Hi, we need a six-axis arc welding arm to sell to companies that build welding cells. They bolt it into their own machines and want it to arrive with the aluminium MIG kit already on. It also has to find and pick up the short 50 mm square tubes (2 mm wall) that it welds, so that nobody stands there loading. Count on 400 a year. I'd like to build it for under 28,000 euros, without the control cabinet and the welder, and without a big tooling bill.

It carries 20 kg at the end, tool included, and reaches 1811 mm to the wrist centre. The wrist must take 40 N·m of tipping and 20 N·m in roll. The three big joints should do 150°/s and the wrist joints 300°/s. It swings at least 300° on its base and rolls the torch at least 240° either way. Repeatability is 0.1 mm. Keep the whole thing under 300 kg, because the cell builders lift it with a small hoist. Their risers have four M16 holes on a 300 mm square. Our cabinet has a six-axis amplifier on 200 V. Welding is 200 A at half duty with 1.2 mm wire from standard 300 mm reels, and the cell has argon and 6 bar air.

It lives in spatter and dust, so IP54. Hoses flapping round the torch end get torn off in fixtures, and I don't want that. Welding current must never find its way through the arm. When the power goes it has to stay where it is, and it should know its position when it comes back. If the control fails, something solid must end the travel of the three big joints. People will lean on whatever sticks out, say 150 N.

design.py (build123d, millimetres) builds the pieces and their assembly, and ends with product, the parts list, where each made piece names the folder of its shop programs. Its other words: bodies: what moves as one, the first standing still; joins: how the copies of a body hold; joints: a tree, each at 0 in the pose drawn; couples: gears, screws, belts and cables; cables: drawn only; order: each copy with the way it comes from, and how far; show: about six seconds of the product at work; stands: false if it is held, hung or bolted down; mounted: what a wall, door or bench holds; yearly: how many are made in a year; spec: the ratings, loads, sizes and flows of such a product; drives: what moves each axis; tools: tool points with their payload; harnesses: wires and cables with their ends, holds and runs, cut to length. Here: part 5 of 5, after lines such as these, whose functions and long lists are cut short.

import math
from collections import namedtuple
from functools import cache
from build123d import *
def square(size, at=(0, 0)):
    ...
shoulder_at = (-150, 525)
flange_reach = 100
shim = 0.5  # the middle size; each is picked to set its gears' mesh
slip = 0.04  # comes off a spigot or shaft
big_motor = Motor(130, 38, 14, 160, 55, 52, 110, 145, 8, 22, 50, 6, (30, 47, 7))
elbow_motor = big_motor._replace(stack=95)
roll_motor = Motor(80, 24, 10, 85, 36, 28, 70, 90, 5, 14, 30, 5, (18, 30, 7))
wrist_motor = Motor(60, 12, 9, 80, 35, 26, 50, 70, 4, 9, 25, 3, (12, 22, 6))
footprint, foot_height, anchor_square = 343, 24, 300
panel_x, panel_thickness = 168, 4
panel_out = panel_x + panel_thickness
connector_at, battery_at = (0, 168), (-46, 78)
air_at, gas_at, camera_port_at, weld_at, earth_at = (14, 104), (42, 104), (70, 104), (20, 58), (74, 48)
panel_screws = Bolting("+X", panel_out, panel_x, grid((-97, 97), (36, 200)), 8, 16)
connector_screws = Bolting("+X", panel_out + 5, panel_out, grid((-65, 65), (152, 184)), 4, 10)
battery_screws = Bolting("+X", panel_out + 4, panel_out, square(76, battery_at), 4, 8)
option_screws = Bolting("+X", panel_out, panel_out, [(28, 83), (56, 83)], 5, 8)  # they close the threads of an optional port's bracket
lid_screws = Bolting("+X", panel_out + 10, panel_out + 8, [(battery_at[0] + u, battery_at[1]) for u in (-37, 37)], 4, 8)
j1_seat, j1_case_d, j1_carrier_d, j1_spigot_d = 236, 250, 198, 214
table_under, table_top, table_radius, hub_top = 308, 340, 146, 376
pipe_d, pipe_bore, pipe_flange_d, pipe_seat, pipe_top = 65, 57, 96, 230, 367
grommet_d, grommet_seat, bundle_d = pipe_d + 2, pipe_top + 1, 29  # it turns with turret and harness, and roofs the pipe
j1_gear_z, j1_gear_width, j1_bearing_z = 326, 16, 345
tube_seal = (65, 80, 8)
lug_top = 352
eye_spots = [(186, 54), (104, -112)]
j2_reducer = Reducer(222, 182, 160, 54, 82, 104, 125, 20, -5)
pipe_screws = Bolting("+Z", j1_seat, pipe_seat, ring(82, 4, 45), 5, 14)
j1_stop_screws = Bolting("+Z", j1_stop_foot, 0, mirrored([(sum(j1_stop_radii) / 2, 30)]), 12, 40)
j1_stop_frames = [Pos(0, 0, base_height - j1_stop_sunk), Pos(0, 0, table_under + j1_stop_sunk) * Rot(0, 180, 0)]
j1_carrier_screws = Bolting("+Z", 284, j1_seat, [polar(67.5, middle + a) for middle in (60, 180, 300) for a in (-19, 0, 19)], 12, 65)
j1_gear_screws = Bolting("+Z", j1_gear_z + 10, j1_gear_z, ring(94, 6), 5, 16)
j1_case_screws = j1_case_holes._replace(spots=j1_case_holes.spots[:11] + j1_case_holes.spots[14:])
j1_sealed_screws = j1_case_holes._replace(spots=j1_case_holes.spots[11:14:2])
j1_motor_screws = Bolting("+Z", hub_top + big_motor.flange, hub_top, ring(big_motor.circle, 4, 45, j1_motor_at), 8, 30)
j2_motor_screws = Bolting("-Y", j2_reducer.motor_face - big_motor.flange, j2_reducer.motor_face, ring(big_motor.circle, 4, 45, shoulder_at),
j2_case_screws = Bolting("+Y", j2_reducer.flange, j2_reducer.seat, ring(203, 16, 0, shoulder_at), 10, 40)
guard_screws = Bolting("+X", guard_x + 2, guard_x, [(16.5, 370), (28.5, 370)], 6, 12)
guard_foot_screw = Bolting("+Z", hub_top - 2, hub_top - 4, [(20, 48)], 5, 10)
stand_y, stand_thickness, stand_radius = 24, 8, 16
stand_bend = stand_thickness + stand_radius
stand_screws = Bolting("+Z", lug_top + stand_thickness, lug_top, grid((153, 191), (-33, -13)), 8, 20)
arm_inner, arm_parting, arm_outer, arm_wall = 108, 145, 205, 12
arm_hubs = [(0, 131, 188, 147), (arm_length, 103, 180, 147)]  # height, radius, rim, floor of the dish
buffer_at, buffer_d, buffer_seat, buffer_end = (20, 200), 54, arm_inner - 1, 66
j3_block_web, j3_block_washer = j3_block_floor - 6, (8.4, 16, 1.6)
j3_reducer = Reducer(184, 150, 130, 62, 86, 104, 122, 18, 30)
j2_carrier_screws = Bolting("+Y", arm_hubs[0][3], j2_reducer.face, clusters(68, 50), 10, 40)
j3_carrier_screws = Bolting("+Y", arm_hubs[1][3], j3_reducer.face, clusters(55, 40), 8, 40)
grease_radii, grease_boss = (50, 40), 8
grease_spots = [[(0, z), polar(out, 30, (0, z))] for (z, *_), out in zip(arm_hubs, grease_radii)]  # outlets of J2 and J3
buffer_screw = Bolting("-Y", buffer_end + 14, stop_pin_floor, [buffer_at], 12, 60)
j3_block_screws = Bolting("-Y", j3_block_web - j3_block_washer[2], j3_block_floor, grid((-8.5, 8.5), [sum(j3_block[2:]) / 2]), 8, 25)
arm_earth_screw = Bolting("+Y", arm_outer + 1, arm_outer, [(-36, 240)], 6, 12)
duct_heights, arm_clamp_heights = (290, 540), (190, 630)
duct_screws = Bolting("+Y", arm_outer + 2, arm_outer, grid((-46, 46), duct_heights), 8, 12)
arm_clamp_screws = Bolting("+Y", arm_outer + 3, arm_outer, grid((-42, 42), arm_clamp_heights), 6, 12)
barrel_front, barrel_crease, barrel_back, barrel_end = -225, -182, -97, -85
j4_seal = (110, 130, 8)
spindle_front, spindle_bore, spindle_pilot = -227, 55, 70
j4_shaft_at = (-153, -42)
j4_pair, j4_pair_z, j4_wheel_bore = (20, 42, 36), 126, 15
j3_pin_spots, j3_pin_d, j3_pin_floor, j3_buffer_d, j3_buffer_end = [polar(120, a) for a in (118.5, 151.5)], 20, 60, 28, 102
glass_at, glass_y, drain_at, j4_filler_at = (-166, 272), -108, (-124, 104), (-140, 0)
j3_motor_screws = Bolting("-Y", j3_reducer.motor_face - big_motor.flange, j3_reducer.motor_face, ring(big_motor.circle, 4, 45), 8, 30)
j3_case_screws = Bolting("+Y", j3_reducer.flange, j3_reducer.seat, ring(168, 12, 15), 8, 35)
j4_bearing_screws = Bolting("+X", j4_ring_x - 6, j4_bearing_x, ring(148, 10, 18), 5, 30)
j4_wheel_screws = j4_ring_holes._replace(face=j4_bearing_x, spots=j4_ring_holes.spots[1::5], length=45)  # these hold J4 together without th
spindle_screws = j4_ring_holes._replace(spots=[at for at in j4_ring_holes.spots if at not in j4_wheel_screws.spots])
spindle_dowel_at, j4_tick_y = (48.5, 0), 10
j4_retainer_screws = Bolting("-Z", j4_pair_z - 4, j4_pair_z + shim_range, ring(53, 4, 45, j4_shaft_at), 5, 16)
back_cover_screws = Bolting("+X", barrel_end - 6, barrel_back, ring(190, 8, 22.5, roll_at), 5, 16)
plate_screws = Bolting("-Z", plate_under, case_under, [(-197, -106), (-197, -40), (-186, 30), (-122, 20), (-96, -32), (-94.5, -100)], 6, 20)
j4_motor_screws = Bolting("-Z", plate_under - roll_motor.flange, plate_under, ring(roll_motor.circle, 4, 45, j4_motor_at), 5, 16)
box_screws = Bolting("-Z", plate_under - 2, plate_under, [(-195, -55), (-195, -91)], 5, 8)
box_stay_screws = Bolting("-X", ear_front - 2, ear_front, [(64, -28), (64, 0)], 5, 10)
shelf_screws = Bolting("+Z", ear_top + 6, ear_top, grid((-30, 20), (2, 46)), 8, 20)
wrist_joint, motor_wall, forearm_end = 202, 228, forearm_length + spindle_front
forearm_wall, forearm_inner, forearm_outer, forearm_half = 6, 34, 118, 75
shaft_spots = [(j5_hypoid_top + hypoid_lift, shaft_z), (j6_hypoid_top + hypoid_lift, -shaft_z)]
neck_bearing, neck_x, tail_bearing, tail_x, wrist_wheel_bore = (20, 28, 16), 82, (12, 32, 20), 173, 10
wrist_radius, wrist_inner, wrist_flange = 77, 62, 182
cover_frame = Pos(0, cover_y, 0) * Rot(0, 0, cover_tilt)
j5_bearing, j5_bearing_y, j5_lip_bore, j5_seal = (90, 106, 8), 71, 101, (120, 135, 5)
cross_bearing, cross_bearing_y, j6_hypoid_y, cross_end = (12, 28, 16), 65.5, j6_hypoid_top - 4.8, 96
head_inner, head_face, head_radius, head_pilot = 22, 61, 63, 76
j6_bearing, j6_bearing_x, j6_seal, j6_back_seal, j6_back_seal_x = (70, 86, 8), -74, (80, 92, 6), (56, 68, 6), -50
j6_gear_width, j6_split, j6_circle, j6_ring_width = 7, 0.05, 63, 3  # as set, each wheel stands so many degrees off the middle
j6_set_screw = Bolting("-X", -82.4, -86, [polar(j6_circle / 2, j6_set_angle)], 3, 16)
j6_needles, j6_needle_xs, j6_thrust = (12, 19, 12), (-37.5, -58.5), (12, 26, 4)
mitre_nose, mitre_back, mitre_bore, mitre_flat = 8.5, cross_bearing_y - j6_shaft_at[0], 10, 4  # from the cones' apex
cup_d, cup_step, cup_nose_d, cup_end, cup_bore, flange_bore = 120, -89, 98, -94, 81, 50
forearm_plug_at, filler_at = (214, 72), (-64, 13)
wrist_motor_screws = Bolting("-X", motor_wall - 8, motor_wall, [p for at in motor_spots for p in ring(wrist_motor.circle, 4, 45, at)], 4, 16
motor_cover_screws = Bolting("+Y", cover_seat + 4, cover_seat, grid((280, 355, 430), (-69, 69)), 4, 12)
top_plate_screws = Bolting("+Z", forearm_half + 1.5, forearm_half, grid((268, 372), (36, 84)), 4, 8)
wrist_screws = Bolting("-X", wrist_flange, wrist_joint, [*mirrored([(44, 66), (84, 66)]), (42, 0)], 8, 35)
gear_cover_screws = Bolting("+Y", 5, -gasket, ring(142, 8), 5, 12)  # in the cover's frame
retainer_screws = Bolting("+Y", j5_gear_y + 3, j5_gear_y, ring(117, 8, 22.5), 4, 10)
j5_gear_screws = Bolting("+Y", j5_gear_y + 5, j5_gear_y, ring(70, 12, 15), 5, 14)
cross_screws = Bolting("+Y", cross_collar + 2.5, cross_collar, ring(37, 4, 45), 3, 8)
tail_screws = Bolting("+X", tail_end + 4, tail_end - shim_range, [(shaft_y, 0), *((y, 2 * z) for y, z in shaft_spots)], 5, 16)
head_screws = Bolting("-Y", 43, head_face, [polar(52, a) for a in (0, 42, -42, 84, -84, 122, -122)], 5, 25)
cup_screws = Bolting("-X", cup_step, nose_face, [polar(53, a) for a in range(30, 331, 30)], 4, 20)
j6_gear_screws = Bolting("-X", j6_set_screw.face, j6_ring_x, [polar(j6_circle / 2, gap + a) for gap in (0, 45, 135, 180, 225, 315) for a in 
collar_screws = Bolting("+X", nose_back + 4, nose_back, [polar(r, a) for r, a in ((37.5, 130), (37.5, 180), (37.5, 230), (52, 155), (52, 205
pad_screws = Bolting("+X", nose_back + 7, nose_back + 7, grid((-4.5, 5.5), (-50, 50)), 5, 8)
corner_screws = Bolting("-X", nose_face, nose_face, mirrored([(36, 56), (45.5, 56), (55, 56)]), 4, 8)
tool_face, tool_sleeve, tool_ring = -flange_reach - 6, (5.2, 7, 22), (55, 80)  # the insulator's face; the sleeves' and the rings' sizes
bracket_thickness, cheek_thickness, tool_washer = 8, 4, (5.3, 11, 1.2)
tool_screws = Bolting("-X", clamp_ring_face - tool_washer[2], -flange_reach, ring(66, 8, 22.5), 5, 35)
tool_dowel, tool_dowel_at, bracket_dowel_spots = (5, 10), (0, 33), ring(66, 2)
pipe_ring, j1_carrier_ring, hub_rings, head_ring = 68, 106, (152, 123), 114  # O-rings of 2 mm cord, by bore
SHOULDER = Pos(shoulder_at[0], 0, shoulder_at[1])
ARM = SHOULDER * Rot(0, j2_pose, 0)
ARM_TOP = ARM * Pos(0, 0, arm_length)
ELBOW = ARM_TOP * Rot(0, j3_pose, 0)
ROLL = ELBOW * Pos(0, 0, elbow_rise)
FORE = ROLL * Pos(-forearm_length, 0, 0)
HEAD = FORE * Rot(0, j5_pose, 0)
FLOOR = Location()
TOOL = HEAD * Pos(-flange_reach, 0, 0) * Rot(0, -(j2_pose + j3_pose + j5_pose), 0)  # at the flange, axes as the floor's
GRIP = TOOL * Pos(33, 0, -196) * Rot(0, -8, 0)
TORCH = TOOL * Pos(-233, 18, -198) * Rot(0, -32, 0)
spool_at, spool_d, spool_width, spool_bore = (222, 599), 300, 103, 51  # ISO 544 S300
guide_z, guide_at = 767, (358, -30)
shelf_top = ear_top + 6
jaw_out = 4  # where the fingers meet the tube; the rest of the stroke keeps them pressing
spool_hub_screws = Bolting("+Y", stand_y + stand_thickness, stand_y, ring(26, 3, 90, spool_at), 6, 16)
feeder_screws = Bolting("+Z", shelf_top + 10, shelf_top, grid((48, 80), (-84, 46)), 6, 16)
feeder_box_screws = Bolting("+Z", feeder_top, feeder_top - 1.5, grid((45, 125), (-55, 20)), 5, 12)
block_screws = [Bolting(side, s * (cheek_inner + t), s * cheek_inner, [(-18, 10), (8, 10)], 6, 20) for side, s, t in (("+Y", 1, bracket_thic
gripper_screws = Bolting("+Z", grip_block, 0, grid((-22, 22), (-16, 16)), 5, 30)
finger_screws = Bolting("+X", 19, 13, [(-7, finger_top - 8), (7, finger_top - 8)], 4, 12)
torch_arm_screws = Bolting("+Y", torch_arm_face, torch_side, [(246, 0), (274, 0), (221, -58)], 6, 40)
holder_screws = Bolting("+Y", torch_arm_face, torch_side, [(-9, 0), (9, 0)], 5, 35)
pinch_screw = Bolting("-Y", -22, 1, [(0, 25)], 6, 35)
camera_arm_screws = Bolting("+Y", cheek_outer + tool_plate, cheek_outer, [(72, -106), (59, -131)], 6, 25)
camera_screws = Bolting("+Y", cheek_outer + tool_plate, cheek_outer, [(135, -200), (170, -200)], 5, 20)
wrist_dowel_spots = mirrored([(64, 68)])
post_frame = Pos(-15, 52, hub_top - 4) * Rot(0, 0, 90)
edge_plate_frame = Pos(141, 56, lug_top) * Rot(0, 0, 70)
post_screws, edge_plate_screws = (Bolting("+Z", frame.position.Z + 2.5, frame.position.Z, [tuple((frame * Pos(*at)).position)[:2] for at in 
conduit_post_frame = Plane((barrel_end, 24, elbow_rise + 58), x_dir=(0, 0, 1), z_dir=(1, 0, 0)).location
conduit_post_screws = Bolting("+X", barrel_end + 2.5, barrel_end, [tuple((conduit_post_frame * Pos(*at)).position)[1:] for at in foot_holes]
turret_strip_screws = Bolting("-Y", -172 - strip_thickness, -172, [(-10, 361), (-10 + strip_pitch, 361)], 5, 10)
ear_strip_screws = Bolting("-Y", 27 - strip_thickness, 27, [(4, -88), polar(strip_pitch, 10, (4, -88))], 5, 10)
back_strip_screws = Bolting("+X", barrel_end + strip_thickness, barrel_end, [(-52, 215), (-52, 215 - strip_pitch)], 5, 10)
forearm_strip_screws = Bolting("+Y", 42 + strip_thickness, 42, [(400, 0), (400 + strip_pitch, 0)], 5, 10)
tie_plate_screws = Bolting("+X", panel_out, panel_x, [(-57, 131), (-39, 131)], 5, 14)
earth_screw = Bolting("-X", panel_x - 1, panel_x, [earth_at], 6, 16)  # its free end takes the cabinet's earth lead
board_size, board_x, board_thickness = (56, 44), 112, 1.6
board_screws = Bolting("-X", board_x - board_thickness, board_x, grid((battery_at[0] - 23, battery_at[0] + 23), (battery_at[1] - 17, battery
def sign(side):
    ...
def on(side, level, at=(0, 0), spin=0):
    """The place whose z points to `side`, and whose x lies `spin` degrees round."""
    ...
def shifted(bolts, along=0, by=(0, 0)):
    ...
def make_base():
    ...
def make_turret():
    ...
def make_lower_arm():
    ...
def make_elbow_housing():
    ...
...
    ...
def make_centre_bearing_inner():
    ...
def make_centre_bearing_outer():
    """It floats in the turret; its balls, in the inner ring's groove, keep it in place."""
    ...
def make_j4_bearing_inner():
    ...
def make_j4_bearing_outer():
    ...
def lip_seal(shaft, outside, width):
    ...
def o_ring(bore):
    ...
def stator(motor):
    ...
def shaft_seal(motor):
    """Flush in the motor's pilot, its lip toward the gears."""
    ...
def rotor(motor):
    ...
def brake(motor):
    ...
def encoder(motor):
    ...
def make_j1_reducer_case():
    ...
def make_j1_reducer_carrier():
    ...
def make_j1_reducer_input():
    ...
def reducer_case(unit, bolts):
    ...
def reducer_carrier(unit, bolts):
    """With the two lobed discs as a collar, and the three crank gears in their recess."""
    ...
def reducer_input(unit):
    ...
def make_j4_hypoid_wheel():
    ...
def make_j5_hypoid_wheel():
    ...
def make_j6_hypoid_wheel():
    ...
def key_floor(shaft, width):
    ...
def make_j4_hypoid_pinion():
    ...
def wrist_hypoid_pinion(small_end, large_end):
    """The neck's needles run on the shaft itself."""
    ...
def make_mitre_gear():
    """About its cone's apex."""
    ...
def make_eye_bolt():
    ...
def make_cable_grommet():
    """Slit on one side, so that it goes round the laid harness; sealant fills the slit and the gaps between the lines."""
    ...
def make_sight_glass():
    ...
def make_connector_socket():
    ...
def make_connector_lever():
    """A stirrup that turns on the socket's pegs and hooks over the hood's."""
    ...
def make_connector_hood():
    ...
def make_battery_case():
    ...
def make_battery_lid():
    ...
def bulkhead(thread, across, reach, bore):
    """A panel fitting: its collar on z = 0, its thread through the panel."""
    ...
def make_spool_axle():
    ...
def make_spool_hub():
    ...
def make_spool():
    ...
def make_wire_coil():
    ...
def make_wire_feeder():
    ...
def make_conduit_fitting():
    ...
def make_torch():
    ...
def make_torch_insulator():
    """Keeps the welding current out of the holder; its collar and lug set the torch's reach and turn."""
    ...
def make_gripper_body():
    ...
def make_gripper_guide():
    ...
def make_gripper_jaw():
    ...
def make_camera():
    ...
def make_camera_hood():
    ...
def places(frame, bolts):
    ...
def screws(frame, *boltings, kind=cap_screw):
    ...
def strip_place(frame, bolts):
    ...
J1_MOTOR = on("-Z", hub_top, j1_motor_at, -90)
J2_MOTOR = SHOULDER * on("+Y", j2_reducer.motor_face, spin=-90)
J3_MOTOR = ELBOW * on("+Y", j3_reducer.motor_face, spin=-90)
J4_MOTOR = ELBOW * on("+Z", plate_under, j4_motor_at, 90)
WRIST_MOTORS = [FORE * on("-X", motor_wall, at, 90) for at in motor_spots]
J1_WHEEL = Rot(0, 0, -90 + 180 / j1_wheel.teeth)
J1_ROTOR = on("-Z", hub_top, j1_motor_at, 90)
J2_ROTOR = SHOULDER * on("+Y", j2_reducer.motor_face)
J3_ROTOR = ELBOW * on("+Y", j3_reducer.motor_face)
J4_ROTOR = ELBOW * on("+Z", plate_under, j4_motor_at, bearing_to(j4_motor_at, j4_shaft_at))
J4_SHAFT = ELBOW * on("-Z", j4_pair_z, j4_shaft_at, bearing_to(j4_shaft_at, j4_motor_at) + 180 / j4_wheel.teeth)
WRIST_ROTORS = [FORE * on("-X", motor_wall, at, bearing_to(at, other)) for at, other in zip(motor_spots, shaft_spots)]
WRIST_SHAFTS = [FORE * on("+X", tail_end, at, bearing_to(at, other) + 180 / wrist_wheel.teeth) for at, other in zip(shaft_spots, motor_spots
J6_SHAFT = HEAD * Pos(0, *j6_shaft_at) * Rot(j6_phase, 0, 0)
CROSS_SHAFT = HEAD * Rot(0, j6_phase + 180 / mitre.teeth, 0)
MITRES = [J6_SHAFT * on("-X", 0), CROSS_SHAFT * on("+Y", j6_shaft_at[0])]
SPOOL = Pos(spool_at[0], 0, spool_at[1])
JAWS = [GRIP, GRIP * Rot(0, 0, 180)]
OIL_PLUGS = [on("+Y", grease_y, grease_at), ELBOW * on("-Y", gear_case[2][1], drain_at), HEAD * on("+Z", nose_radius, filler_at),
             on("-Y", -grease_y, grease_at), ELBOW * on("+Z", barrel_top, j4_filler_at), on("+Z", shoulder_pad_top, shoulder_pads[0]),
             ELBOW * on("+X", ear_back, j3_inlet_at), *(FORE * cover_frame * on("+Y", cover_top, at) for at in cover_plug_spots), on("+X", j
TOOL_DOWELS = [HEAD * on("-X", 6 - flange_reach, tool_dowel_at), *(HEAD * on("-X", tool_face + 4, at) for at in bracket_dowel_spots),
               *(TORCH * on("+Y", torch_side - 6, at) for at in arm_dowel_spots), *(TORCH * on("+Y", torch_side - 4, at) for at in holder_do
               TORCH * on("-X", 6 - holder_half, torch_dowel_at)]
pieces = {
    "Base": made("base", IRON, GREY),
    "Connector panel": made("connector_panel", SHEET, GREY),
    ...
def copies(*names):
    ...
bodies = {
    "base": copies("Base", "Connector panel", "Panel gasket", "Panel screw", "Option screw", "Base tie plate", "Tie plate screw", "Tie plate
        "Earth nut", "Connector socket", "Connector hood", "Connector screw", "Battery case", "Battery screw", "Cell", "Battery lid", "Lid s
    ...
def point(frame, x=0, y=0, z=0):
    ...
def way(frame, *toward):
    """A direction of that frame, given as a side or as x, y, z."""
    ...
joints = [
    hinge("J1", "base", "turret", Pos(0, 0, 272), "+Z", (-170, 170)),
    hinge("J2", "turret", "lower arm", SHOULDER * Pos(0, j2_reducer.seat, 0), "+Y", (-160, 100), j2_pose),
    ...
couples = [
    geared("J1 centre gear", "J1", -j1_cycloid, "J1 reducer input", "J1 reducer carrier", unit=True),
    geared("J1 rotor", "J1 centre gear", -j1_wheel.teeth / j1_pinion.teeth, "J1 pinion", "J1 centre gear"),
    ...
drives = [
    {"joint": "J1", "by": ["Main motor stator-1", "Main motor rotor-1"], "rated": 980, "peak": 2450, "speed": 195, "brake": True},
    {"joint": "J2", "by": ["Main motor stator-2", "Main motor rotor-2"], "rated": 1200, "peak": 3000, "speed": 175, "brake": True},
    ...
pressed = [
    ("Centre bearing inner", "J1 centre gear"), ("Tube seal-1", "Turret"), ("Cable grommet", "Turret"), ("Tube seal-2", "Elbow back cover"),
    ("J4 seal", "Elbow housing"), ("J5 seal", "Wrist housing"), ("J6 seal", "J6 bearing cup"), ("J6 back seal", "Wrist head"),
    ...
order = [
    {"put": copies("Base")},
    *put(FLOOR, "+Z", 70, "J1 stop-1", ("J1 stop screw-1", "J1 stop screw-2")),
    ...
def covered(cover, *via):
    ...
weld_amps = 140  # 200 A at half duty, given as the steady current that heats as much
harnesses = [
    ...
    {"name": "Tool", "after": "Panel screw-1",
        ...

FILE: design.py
     "runs": [
         ["wire out", 62, "gather"], ["weld out", 88, "gather"], ["gas out", 88, "gather"], ["air out", 85, "gather"], ["air back", 89, "gather"], ["port", 45, "gather"],
         covered("conduit 29", "gather", 975, point(ROLL, -240, -2, 5), point(FORE, 230, 0, 22), point(FORE, 90, 0, 30), "flange"),
         covered("black braid", "flange", 520, point(TOOL, -36, 0, -110), point(TOOL, -40, 4, -225), point(TOOL, -68, 8, -298), point(TOOL, -119, 12, -326), point(TOOL, -168, 16, -290), "torch"),
         covered("black braid", "flange", 232, point(TOOL, -84, 6, -100), "torch wire"),
         covered("black braid", "flange", 590, point(TOOL, -30, 16, -110), point(TOOL, -42, 24, -240), point(TOOL, -70, 26, -316), point(TOOL, -130, 26, -340), point(TOOL, -200, 22, -300), "torch gas"),
         covered("black braid", "flange", 305, point(TOOL, -60, -20, -110), point(TOOL, -70, -16, -215), "grip"),
         covered("black braid", "flange", 270, point(TOOL, -48, -26, -110), point(TOOL, -56, -22, -198), "release"),
         ["flange", 265, point(TOOL, -16, -10, -80), point(TOOL, 40, -6, -136), "camera"]],
     # Each line is thin enough to twist 480 degrees a metre, which J4 and J6 ask of it together; one ferrule joins the four leads at each end
     "wires": [["WELD", "weld out.1", "torch.1", "10 mm2 silicone flex black", weld_amps / 4]] * 4,
     "cables": [
         {"kind": "PTFE hose 4x2, the wire's liner", "d": 4, "from": "wire out", "to": "torch wire"},
         {"kind": "PU hose 4x2.5", "d": 4, "from": "gas out", "to": "torch gas"},
         {"kind": "PU hose 4x2.5", "d": 4, "from": "air out", "to": "grip"},
         {"kind": "PU hose 4x2.5", "d": 4, "from": "air back", "to": "release"},
         {"kind": "slim screened torsion cable for the camera", "d": 4, "from": "port", "to": "camera", "amps": 0.25}]},
]

product = {
    "name": "Six-axis hollow-wrist arc welding robot, 20 kg, 1811 mm",
    "yearly": 400,
    "pieces": pieces,
    "bodies": bodies,
    "joins": [[*copies(a, b), "press"] for a, b in pressed] + [[*copies("Torch insulator", "Torch holder"), "clamp"]],
    "joints": joints,
    "couples": couples,
    "drives": drives,
    "tools": [{"on": "Tool flange-1", "at": point(TOOL), "payload_kg": 20}],
    "harnesses": harnesses,
    # The welding wire, bare from the spool and then in its Bowden liner to the feeder. The liner's slack bows to the left
    # It is 1.8 m long, and its ends are never more than 1.55 m apart. It is drawn, not laid as a harness
    "cables": [
        {"d": 1.2, "finish": "aluminium", "through": [["turret", [*guide_at, spool_at[1]], [0, 0, 1]], ["turret", [*guide_at, guide_z + stand_thickness], [0, 0, 1]]]},
        {"d": 7, "finish": "#7fa58f plastic", "through": [["turret", [*guide_at, guide_z + stand_bend + 24], [0, 0, 1]], ["turret", [275, -170, 960], [-0.5, -1, 0.4]],
                                                         ["turret", [65, -520, 990], [-0.9, -1, 0.2]], ["turret", [-95, -625, 1055], [-1, 0.5, 0.7]], ["turret", [-120, -450, 1110], [0.1, 1, 0.1]],
                                                         ["elbow", point(ELBOW, -10, -40, -128), way(ELBOW, 0.7, 0.5, 0.5)], ["elbow", point(ELBOW, 88, -52, -36), way(ELBOW, 0.4, 0, 0.9)],
                                                         ["elbow", point(ELBOW, 108, -60, shelf_top + 4), way(ELBOW, "+Z")]]}],
    "order": order,
    "show": [
        {"move": {"J2": -22, "J3": -4, "J5": 26}, "seconds": 0.9},
        {"move": {"jaw": jaw_out, "other jaw": jaw_out}, "seconds": 0.2},
        {"move": {"jaw": 0, "other jaw": 0}, "seconds": 0.2},
        {"move": {"J1": 70, "J2": 0, "J3": 10, "J5": -10}, "seconds": 1.2},
        {"move": {"J1": 110, "J2": -30, "J3": 6, "J4": 45, "J5": -25, "J6": -90}, "seconds": 1.3},
        {"move": {"J1": 80, "J2": -36, "J3": 16, "J4": -45, "J5": -25, "J6": 190, "spool": 200}, "seconds": 2.2, "steady": True},
        {"move": {"J1": 0, "J2": 0, "J3": 0, "J4": 0, "J5": 0, "J6": 0}, "seconds": 1.5}],
    "stands": False,
    "mounted": copies("Base"),
    "spec": {"grams": 272000,  # 250 kg, and an estimated 22 kg of spool, feeder and tool
             "volts": 200, "watts": 1000, "ip": 54, "mates": [["Base-1", f"holes {anchor_square}"]],
             # The payload, and a hand on what stands out
             "loads": [{"on": "Tool flange-1", "newtons": 200, "way": [0, 0, -1], "at": point(TOOL)},
                       {"on": "Torch holder-1", "newtons": 150, "way": [0, 1, 0], "at": point(TORCH)},
                       {"on": "Spool stand-1", "newtons": 150, "way": [0, 1, 0], "at": point(SPOOL)}]},
}

if __name__ == "__main__":
    assembly = Compound(children=[
        FLOOR * make_base(),  # Base-1
        FLOOR * make_connector_panel(),  # Connector panel-1
        FLOOR * make_panel_gasket(),  # Panel gasket-1
        *screws(FLOOR, panel_screws),  # Panel screw
        *screws(FLOOR, option_screws),  # Option screw
        FLOOR * make_base_tie_plate(),  # Base tie plate-1
        *screws(FLOOR, tie_plate_screws),  # Tie plate screw
        *[on("-X", panel_x - 3, at) * nut(5, 8, 4.7) for at in tie_plate_screws.spots],  # Tie plate nut
        *[place * washer(6.4, 11, 1) for place in (on("-X", panel_x, earth_at), ARM * on("+Y", arm_outer, *arm_earth_screw.spots))],  # Earth washer
        *screws(FLOOR, earth_screw),  # Earth screw
        on("+X", panel_out, earth_at) * nut(6, 10, 5.2),  # Earth nut-1
        FLOOR * make_connector_socket(),  # Connector socket-1
        FLOOR * make_connector_hood(),  # Connector hood-1
        *[Pos(panel_out, *connector_at) * Rot(turn, 0, 0) * make_connector_lever() for turn in (0, 180)],  # Connector lever
        *screws(FLOOR, connector_screws),  # Connector screw
        FLOOR * make_battery_case(),  # Battery case-1
        *screws(FLOOR, battery_screws),  # Battery screw
        *[on("-X", lid_screws.face, at) * pin(26.2, 50) for at in square(28, battery_at)],  # Cell
        FLOOR * make_battery_lid(),  # Battery lid-1
        *screws(FLOOR, lid_screws, kind=slotted_screw),  # Lid screw
        on("-X", board_x, battery_at) * make_battery_board(),  # Battery board-1
        *screws(FLOOR, board_screws),  # Board screw
        *[on("+X", panel_out, at) * bulkhead(14, 19, 26, 4) for at in (air_at, gas_at)],  # Hose port
        on("+X", panel_out, camera_port_at) * bulkhead(14, 19, 20, 10),  # Camera port-1
        *[on("-X", panel_x, at) * nut(14, 17, 4) for at in (air_at, gas_at, camera_port_at)],  # Port nut
        on("+X", panel_out, weld_at) * bulkhead(20, 28, 24, 13),  # Weld terminal-1
        on("-X", panel_x, weld_at) * nut(20, 26, 5),  # Terminal nut-1
        FLOOR * make_cable_pipe(),  # Cable pipe-1
        on("+Z", pipe_seat - 0.8) * o_ring(pipe_ring),  # Pipe O-ring-1
        on("+Z", j1_seat - 0.8) * o_ring(j1_carrier_ring),  # J1 carrier O-ring-1
        *screws(FLOOR, pipe_screws),  # Pipe screw
        *[frame * make_j1_stop() for frame in j1_stop_frames],  # J1 stop
        *[screw for frame in j1_stop_frames for screw in screws(frame, j1_stop_screws)],  # J1 stop screw
        FLOOR * make_j1_reducer_carrier(),  # J1 reducer carrier-1
        FLOOR * make_j1_reducer_case(),  # J1 reducer case-1
        J1_WHEEL * make_j1_reducer_input(),  # J1 reducer input-1
        *screws(FLOOR, j1_carrier_screws, kind=sealed_screw),  # J1 carrier screw
        on("+Z", table_under - 0.8) * o_ring(j1_spigot_d + 2),  # J1 O-ring-1
        J1_WHEEL * make_j1_centre_gear(),  # J1 centre gear-1
        *screws(J1_WHEEL, j1_gear_screws),  # J1 gear screw
        on("+Z", j1_bearing_z) * make_centre_bearing_inner(),  # Centre bearing inner-1
        on("+Z", j1_bearing_z) * make_centre_bearing_outer(),  # Centre bearing outer-1
        FLOOR * make_turret(),  # Turret-1
        *[place * lip_seal(*tube_seal) for place in (on("-Z", j1_bearing_z + 20), ROLL * on("-X", barrel_end - 4))],  # Tube seal
        *screws(FLOOR, j1_case_screws),  # J1 case screw
        *screws(FLOOR, j1_sealed_screws, kind=sealed_screw),  # J1 sealed screw
        on("+Z", grommet_seat) * make_cable_grommet(),  # Cable grommet-1
        *[place * stator(big_motor) for place in (J1_MOTOR, J2_MOTOR)],  # Main motor stator
        *[place * rotor(big_motor) for place in (J1_ROTOR, J2_ROTOR)],  # Main motor rotor
        *[place * brake(big_motor) for place in (J1_MOTOR, J2_MOTOR)],  # Main motor brake
        *[place * encoder(big_motor) for place in (J1_MOTOR, J2_MOTOR)],  # Main motor encoder
        *[place * shaft_seal(big_motor) for place in (J1_MOTOR, J2_MOTOR, J3_MOTOR)],  # Motor seal
        *[place * Pos(0, 0, -0.8) * o_ring(big_motor.pilot + 2) for place in (J1_MOTOR, J2_MOTOR, J3_MOTOR)],  # Motor O-ring
        J1_ROTOR * make_j1_pinion(),  # J1 pinion-1
        J1_ROTOR * Pos(0, 0, 50.5) * washer(6.6, 28, 3),  # J1 pinion washer-1
        J1_ROTOR * Pos(0, 0, 53.5) * cap_screw(6, 16),  # J1 pinion screw-1
        *screws(FLOOR, j1_motor_screws),  # J1 motor screw
        *[on("+Z", lug_top, at) * make_eye_bolt() for at in eye_spots],  # Eye bolt
        *[place * plug(10, 8) for place in OIL_PLUGS],  # Oil plug
        post_frame * make_harness_post(),  # Harness post-1
        *screws(FLOOR, post_screws),  # Post screw
        edge_plate_frame * make_turret_cable_plate(),  # Turret cable plate-1
        *screws(FLOOR, edge_plate_screws),  # Cable plate screw
        *[strip_place(*where) * make_tie_strip() for where in ((FLOOR, turret_strip_screws), (ELBOW, ear_strip_screws), (ELBOW, back_strip_screws), (FORE, forearm_strip_screws))],  # Tie strip
        *screws(FLOOR, turret_strip_screws, kind=button_screw),  # Turret strip screw
        FLOOR * make_cable_guard(),  # Cable guard-1
        *screws(FLOOR, guard_screws),  # Guard screw
        *screws(FLOOR, guard_foot_screw),  # Guard foot screw
        SHOULDER * reducer_case(j2_reducer, shifted(j2_case_screws, by=(-shoulder_at[0], -shoulder_at[1]))),  # J2 reducer case-1
        ARM * reducer_carrier(j2_reducer, j2_carrier_screws),  # J2 reducer carrier-1
        SHOULDER * reducer_input(j2_reducer),  # J2 reducer input-1
        SHOULDER * on("+Y", j2_reducer.seat + 0.8) * o_ring(j2_reducer.body + 2),  # J2 O-ring-1
        *screws(FLOOR, j2_case_screws),  # J2 case screw
        *screws(FLOOR, j2_motor_screws),  # J2 motor screw
        SHOULDER * on("+Y", j2_reducer.face - 7) * cap_screw(6, 90),  # J2 draw bolt-1
        ARM * make_lower_arm(),  # Lower arm-1
        *screws(ARM, j2_carrier_screws, kind=sealed_screw),  # J2 carrier screw
        ARM * on("+Y", j2_reducer.face + 0.8) * o_ring(hub_rings[0]),  # J2 carrier O-ring-1
        *screws(ARM, arm_earth_screw),  # Arm earth screw
        *[ARM * on("+Y", hub[3] + grease_boss, at) * plug(12, 10) for hub, ports in zip(arm_hubs, grease_spots) for at in ports],  # Grease plug
        ARM * Pos(buffer_at[0], 0, buffer_at[1]) * make_stop_pin(),  # Stop pin-1
        ARM * Pos(buffer_at[0], 0, buffer_at[1]) * make_stop_buffer(),  # Stop buffer-1
        *screws(ARM, buffer_screw),  # Buffer screw
        ARM * make_j3_stop_block(),  # J3 stop block-1
        *[place * on("-Z", 0) * washer(*j3_block_washer) for place in places(ARM, j3_block_screws)],  # J3 block washer
        *screws(ARM, j3_block_screws),  # J3 block screw
        *[ARM * on("+Y", arm_outer, (0, z), spin) * make_arm_cable_plate() for z, spin in zip(arm_clamp_heights, (0, 180))],  # Arm cable plate
        *screws(ARM, arm_clamp_screws),  # Arm plate screw
        ARM * on("+Y", arm_outer + 44, (0, sum(duct_heights) / 2)) * make_arm_duct(),  # Arm duct-1
        *screws(ARM, duct_screws),  # Duct screw
        ELBOW * reducer_case(j3_reducer, j3_case_screws),  # J3 reducer case-1
        ARM_TOP * reducer_carrier(j3_reducer, j3_carrier_screws),  # J3 reducer carrier-1
        ELBOW * reducer_input(j3_reducer),  # J3 reducer input-1
        ELBOW * on("+Y", j3_reducer.seat + 0.8) * o_ring(j3_reducer.body + 2),  # J3 O-ring-1
        *screws(ARM_TOP, j3_carrier_screws, kind=sealed_screw),  # J3 carrier screw
        ARM_TOP * on("+Y", j3_reducer.face + 0.8) * o_ring(hub_rings[1]),  # J3 carrier O-ring-1
        *screws(ELBOW, j3_case_screws),  # J3 case screw
        ELBOW * make_elbow_housing(),  # Elbow housing-1
        *[ELBOW * Pos(x, 0, z) * make_j3_stop_pin() for x, z in j3_pin_spots],  # J3 stop pin
        *[ELBOW * Pos(x, 0, z) * make_j3_buffer() for x, z in j3_pin_spots],  # J3 buffer
        J3_MOTOR * stator(elbow_motor),  # J3 motor stator-1
        J3_ROTOR * rotor(elbow_motor),  # J3 motor rotor-1
        J3_MOTOR * brake(elbow_motor),  # J3 motor brake-1
        J3_MOTOR * encoder(elbow_motor),  # J3 motor encoder-1
        *screws(ELBOW, j3_motor_screws),  # J3 motor screw
        ELBOW * on("+Y", j3_reducer.face - 7) * cap_screw(6, 50),  # J3 draw bolt-1
        ELBOW * on("-Y", glass_y, glass_at) * make_sight_glass(),  # Sight glass-1
        ROLL * make_j4_bearing_inner(),  # J4 bearing inner-1
        ROLL * make_j4_bearing_outer(),  # J4 bearing outer-1
        *screws(ROLL, j4_bearing_screws),  # J4 bearing screw
        ROLL * on("+X", barrel_front) * lip_seal(*j4_seal),  # J4 seal-1
        ROLL * make_j4_spindle(),  # J4 spindle-1
        ROLL * make_j4_wheel_shim(),  # J4 wheel shim-1
        J4_SHAFT * on("-Z", -j4_pair[2]) * washer(30, j4_pair[1], shim),  # J4 pinion shim-1
        ROLL * make_j4_hypoid_wheel(),  # J4 hypoid wheel-1
        J4_SHAFT * make_j4_hypoid_pinion(),  # J4 hypoid pinion-1
        *screws(ROLL, spindle_screws, kind=sealed_screw),  # Spindle screw
        *screws(ROLL, j4_wheel_screws, kind=sealed_screw),  # J4 wheel screw
        ROLL * on("-X", spindle_front + 8, spindle_dowel_at) * pin(6, 16),  # Spindle dowel-1
        ELBOW * on("+Z", j4_pair_z, j4_shaft_at) * inner_ring(*j4_pair),  # J4 pinion bearing inner-1
        ELBOW * on("+Z", j4_pair_z, j4_shaft_at) * outer_ring(*j4_pair),  # J4 pinion bearing outer-1
        ELBOW * Pos(*j4_shaft_at) * make_j4_retainer(),  # J4 retainer-1
        *screws(ELBOW, j4_retainer_screws),  # J4 retainer screw
        J4_SHAFT * Pos(key_floor(j4_wheel_bore, 5), 0, 2) * parallel_key(5, 20),  # J4 key-1
        J4_SHAFT * make_j4_wheel(),  # J4 wheel-1
        J4_SHAFT * Pos(0, 0, 24) * nut(12, 18, 6),  # J4 shaft nut-1
        ELBOW * make_j4_motor_plate(),  # J4 motor plate-1
        ELBOW * make_motor_plate_gasket(),  # Motor plate gasket-1
        *screws(ELBOW, plate_screws, kind=sunk_screw),  # Motor plate screw
        J4_MOTOR * stator(roll_motor),  # J4 motor stator-1
        J4_ROTOR * rotor(roll_motor),  # J4 motor rotor-1
        J4_MOTOR * brake(roll_motor),  # J4 motor brake-1
        J4_MOTOR * encoder(roll_motor),  # J4 motor encoder-1
        J4_MOTOR * shaft_seal(roll_motor),  # J4 motor seal-1
        J4_MOTOR * Pos(0, 0, -0.8) * o_ring(roll_motor.pilot + 2),  # J4 O-ring-1
        J4_ROTOR * make_j4_pinion(),  # J4 pinion-1
        *[place * washer(5.5, 18, 2) for place in (J4_ROTOR * Pos(0, 0, 30.5), CROSS_SHAFT * on("+Y", cross_end))],  # End washer
        *[place * cap_screw(5, 10) for place in (J4_ROTOR * Pos(0, 0, 32.5), CROSS_SHAFT * on("+Y", cross_end + 2))],  # End screw
        *screws(ELBOW, j4_motor_screws),  # J4 motor screw
        ELBOW * make_j4_motor_box(),  # J4 motor box-1
        *screws(ELBOW, box_screws),  # Box screw
        *screws(ELBOW, box_stay_screws),  # Box stay screw
        ELBOW * make_elbow_back_cover(),  # Elbow back cover-1
        ELBOW * make_back_cover_gasket(),  # Back cover gasket-1
        *screws(ELBOW, back_cover_screws),  # Back cover screw
        *screws(ELBOW, ear_strip_screws, kind=button_screw),  # Ear strip screw
        *screws(ELBOW, back_strip_screws, kind=button_screw),  # Back strip screw
        ELBOW * conduit_post_frame * make_conduit_post(),  # Conduit post-1
        *screws(ELBOW, conduit_post_screws),  # Conduit post screw
        FORE * make_forearm(),  # Forearm-1
        *screws(FORE, forearm_strip_screws, kind=button_screw),  # Forearm strip screw
        FORE * make_motor_cover(),  # Motor cover-1
        *screws(FORE, motor_cover_screws),  # Motor cover screw
        FORE * make_forearm_top_plate(),  # Forearm top plate-1
        *screws(FORE, top_plate_screws, kind=button_screw),  # Top plate screw
        *[place * stator(wrist_motor) for place in WRIST_MOTORS],  # Wrist motor stator
        *[place * rotor(wrist_motor) for place in WRIST_ROTORS],  # Wrist motor rotor
        *[place * brake(wrist_motor) for place in WRIST_MOTORS],  # Wrist motor brake
        *[place * encoder(wrist_motor) for place in WRIST_MOTORS],  # Wrist motor encoder
        *[place * shaft_seal(wrist_motor) for place in WRIST_MOTORS],  # Wrist motor seal
        *[place * Pos(0, 0, -0.8) * o_ring(wrist_motor.pilot + 2) for place in WRIST_MOTORS],  # Wrist O-ring

        *[place * make_wrist_pinion() for place in WRIST_ROTORS],  # Wrist pinion
        *[place * Pos(0, 0, 25.5) * washer(3.4, 12, 1.5) for place in WRIST_ROTORS],  # Wrist pinion washer
        *[place * Pos(0, 0, 27) * cap_screw(3, 10) for place in WRIST_ROTORS],  # Wrist pinion screw
        *screws(FORE, wrist_motor_screws, kind=sealed_screw),  # Wrist motor screw
        *[FORE * on("+X", wrist_joint - 8, at) * pin(6, 16) for at in wrist_dowel_spots],  # Wrist dowel
        FORE * make_wrist_housing(),  # Wrist housing-1
        FORE * make_wrist_gasket(),  # Wrist gasket-1
        *screws(FORE, wrist_screws),  # Wrist screw
        FORE * cover_frame * make_gear_cover(),  # Gear cover-1
        FORE * cover_frame * make_gear_cover_gasket(),  # Gear cover gasket-1
        *screws(FORE * cover_frame, gear_cover_screws),  # Gear cover screw
        WRIST_SHAFTS[0] * wrist_hypoid_pinion(45, 59),  # J5 hypoid pinion-1
        WRIST_SHAFTS[1] * wrist_hypoid_pinion(10, 27),  # J6 hypoid pinion-1
        *[FORE * on("+X", neck_x, at) * needle_bearing(*neck_bearing) for at in shaft_spots],  # Neck bearing
        *[FORE * on("+X", tail_x, at) * inner_ring(*tail_bearing) for at in shaft_spots],  # Tail bearing inner
        *[FORE * on("+X", tail_x, at) * outer_ring(*tail_bearing) for at in shaft_spots],  # Tail bearing outer
        FORE * make_tail_retainer(),  # Tail retainer-1
        *screws(FORE, tail_screws, kind=button_screw),  # Tail screw
        *[place * on("-Z", -tail_bearing[2]) * washer(22, tail_bearing[1], shim) for place in WRIST_SHAFTS],  # Tail shim
        *[place * Pos(key_floor(wrist_wheel_bore, 3), 0, 2) * parallel_key(3, 16) for place in WRIST_SHAFTS],  # Wrist key
        *[place * make_wrist_wheel() for place in WRIST_SHAFTS],  # Wrist wheel
        *[place * Pos(0, 0, 20) * nut(8, 13, 4) for place in WRIST_SHAFTS],  # Wrist shaft nut
        FORE * on("+Y", j5_bearing_y) * inner_ring(*j5_bearing),  # J5 bearing inner-1
        FORE * on("+Y", j5_bearing_y) * outer_ring(*j5_bearing),  # J5 bearing outer-1
        HEAD * on("-X", j6_bearing_x) * inner_ring(*j6_bearing),  # J6 bearing inner-1
        HEAD * on("-X", j6_bearing_x) * outer_ring(*j6_bearing),  # J6 bearing outer-1
        FORE * make_j5_retainer(),  # J5 retainer-1
        *screws(FORE, retainer_screws, kind=sunk_screw),  # Retainer screw
        FORE * on("+Y", wrist_inner + 0.5) * lip_seal(*j5_seal),  # J5 seal-1
        HEAD * make_j5_hub(),  # J5 hub-1
        HEAD * make_j5_wheel_shim(),  # J5 wheel shim-1
        HEAD * make_j5_hypoid_wheel(),  # J5 hypoid wheel-1
        *screws(HEAD, j5_gear_screws, kind=sunk_screw),  # J5 wheel screw
        HEAD * on("+Y", cross_bearing_y) * inner_ring(*cross_bearing),  # Cross bearing inner-1
        HEAD * on("+Y", cross_bearing_y) * outer_ring(*cross_bearing),  # Cross bearing outer-1
        HEAD * make_cross_retainer(),  # Cross retainer-1
        *screws(HEAD, cross_screws, kind=sunk_screw),  # Cross screw
        CROSS_SHAFT * make_cross_shaft(),  # Cross shaft-1
        CROSS_SHAFT * make_j6_hypoid_wheel(),  # J6 hypoid wheel-1
        CROSS_SHAFT * on("-Y", j6_hypoid_y) * washer(10.1, 16, shim),  # J6 wheel shim-1
        *[place * make_mitre_gear() for place in MITRES],  # Mitre gear
        *[place * on("-Z", mitre_back) * washer(10.1, 20, shim) for place in MITRES],  # Mitre shim
        *[place * on("-Z", mitre_nose) * washer(4.3, 14, 1) for place in MITRES],  # Mitre washer
        *[place * on("-Z", mitre_nose - 1) * button_screw(4, 10) for place in MITRES],  # Mitre screw
        HEAD * make_wrist_head(),  # Wrist head-1
        *screws(HEAD, head_screws, kind=sealed_screw),  # Head screw
        HEAD * on("+Y", head_face - 0.8) * o_ring(head_ring),  # Head O-ring-1
        *screws(HEAD, pad_screws),  # Blanking screw
        *screws(HEAD, corner_screws),  # Corner screw
        *[J6_SHAFT * on("+X", x) * needle_bearing(*j6_needles) for x in j6_needle_xs],  # Pinion bearing
        J6_SHAFT * make_bearing_spacer(),  # Bearing spacer-1
        J6_SHAFT * on("-X", j6_needle_xs[1]) * washer(12.1, 18, 1),  # Pinion thrust washer-1
        J6_SHAFT * on("+X", -mitre_back - j6_thrust[2]) * washer(j6_thrust[0] + 0.1, j6_thrust[1], j6_thrust[2] - 1 - slip),  # Thrust bearing seat-1
        J6_SHAFT * on("-X", -mitre_back) * washer(j6_thrust[0] + slip, j6_thrust[1], 1),  # Thrust bearing washer-1
        J6_SHAFT * make_j6_pinion_shaft(),  # J6 pinion shaft-1
        HEAD * make_conduit_bush(),  # Conduit bush-1
        HEAD * make_conduit_guard(),  # Conduit guard-1
        *screws(HEAD, collar_screws),  # Conduit guard screw
        HEAD * on("-X", j6_back_seal_x) * lip_seal(*j6_back_seal),  # J6 back seal-1
        *[HEAD * Pos(x, 0, 0) * Rot(turn, 0, 0) * make_j6_gear() for x, turn in ((0, j6_split), (j6_gear_width, 180 - j6_split))],  # J6 gear
        HEAD * make_j6_nut_ring(),  # J6 nut ring-1
        *screws(HEAD, j6_gear_screws, kind=sealed_screw),  # J6 gear screw
        *screws(HEAD, j6_set_screw, kind=cone_screw),  # J6 setting screw
        HEAD * make_tool_flange(),  # Tool flange-1
        HEAD * make_j6_bearing_cup(),  # J6 bearing cup-1
        HEAD * make_j6_bearing_shim(),  # J6 bearing shim-1
        *screws(HEAD, cup_screws),  # Cup screw
        HEAD * on("+X", cup_end) * lip_seal(*j6_seal),  # J6 seal-1
        *[FORE * on(side, sign(side) * forearm_half, forearm_plug_at) * plug(8, 8) for side in ("+Z", "-Z")],  # Forearm plug
        FLOOR * make_spool_stand(),  # Spool stand-1
        *screws(FLOOR, stand_screws),  # Stand screw
        SPOOL * make_spool_axle(),  # Spool axle-1
        SPOOL * make_spool_hub(),  # Spool hub-1
        *screws(FLOOR, spool_hub_screws),  # Spool hub screw
        SPOOL * make_spool(),  # Spool-1
        SPOOL * make_wire_coil(),  # Wire coil-1
        SPOOL * on("-Y", stand_y - 6 - spool_width) * nut(48, 66, 13),  # Spool nut-1
        on("+Z", guide_z + stand_bend, guide_at) * bulkhead(14, 19, 26, 4),  # Liner fitting-1
        on("-Z", guide_z + stand_radius, guide_at) * nut(14, 17, 4),  # Liner nut-1
        ELBOW * make_feeder_shelf(),  # Feeder shelf-1
        *screws(ELBOW, shelf_screws),  # Shelf screw
        ELBOW * make_wire_feeder(),  # Wire feeder-1
        *screws(ELBOW, feeder_screws),  # Feeder screw
        ELBOW * make_feeder_cover(),  # Feeder cover-1
        *screws(ELBOW, feeder_box_screws, kind=button_screw),  # Feeder cover screw
        *[place * pin(*tool_dowel) for place in TOOL_DOWELS],  # Tool dowel
        HEAD * make_flange_insulator(),  # Flange insulator-1
        *[HEAD * on("-X", -flange_reach, at) * washer(*tool_sleeve) for at in tool_screws.spots],  # Insulating sleeve
        HEAD * make_insulating_ring(),  # Insulating ring-1
        HEAD * make_tool_clamp_ring(),  # Tool clamp ring-1
        *[place * on("-Z", 0) * washer(*tool_washer) for place in places(HEAD, tool_screws)],  # Tool washer
        HEAD * make_tool_bracket(),  # Tool bracket-1
        HEAD * make_tool_cheek(),  # Tool cheek-1
        *screws(HEAD, tool_screws),  # Tool screw
        HEAD * make_conduit_fitting(),  # Conduit fitting-1
        GRIP * make_gripper_block(),  # Gripper block-1
        *screws(GRIP, *block_screws, kind=button_screw),  # Block screw
        GRIP * make_gripper_body(),  # Gripper body-1
        GRIP * make_gripper_guide(),  # Gripper guide-1
        *[place * make_gripper_jaw() for place in JAWS],  # Gripper jaw
        *screws(GRIP, gripper_screws),  # Gripper screw
        *[place * make_finger() for place in JAWS],  # Finger
        *[screw for place in JAWS for screw in screws(place, finger_screws)],  # Finger screw
        GRIP * make_workpiece(),  # Workpiece-1
        TORCH * make_torch_arm(),  # Torch arm-1
        *screws(TORCH, torch_arm_screws),  # Torch arm screw
        TORCH * make_torch_holder(),  # Torch holder-1
        *screws(TORCH, holder_screws),  # Holder screw
        *screws(TORCH, pinch_screw),  # Pinch screw
        TORCH * make_torch(),  # Torch-1
        TORCH * make_torch_insulator(),  # Torch insulator-1
        TOOL * make_camera_arm(),  # Camera arm-1
        *screws(TOOL, camera_arm_screws),  # Camera arm screw
        *[frame * on("-Y", bolts.face - bracket_thickness, at) * nut(6, 10, 5.2) for frame, bolts in ((TORCH, torch_arm_screws), (TOOL, camera_arm_screws)) for at in bolts.spots],  # Tool nut
        TOOL * make_camera(),  # Camera-1
        TOOL * make_camera_hood(),  # Camera hood-1
        *screws(TOOL, camera_screws),  # Camera screw
    ])
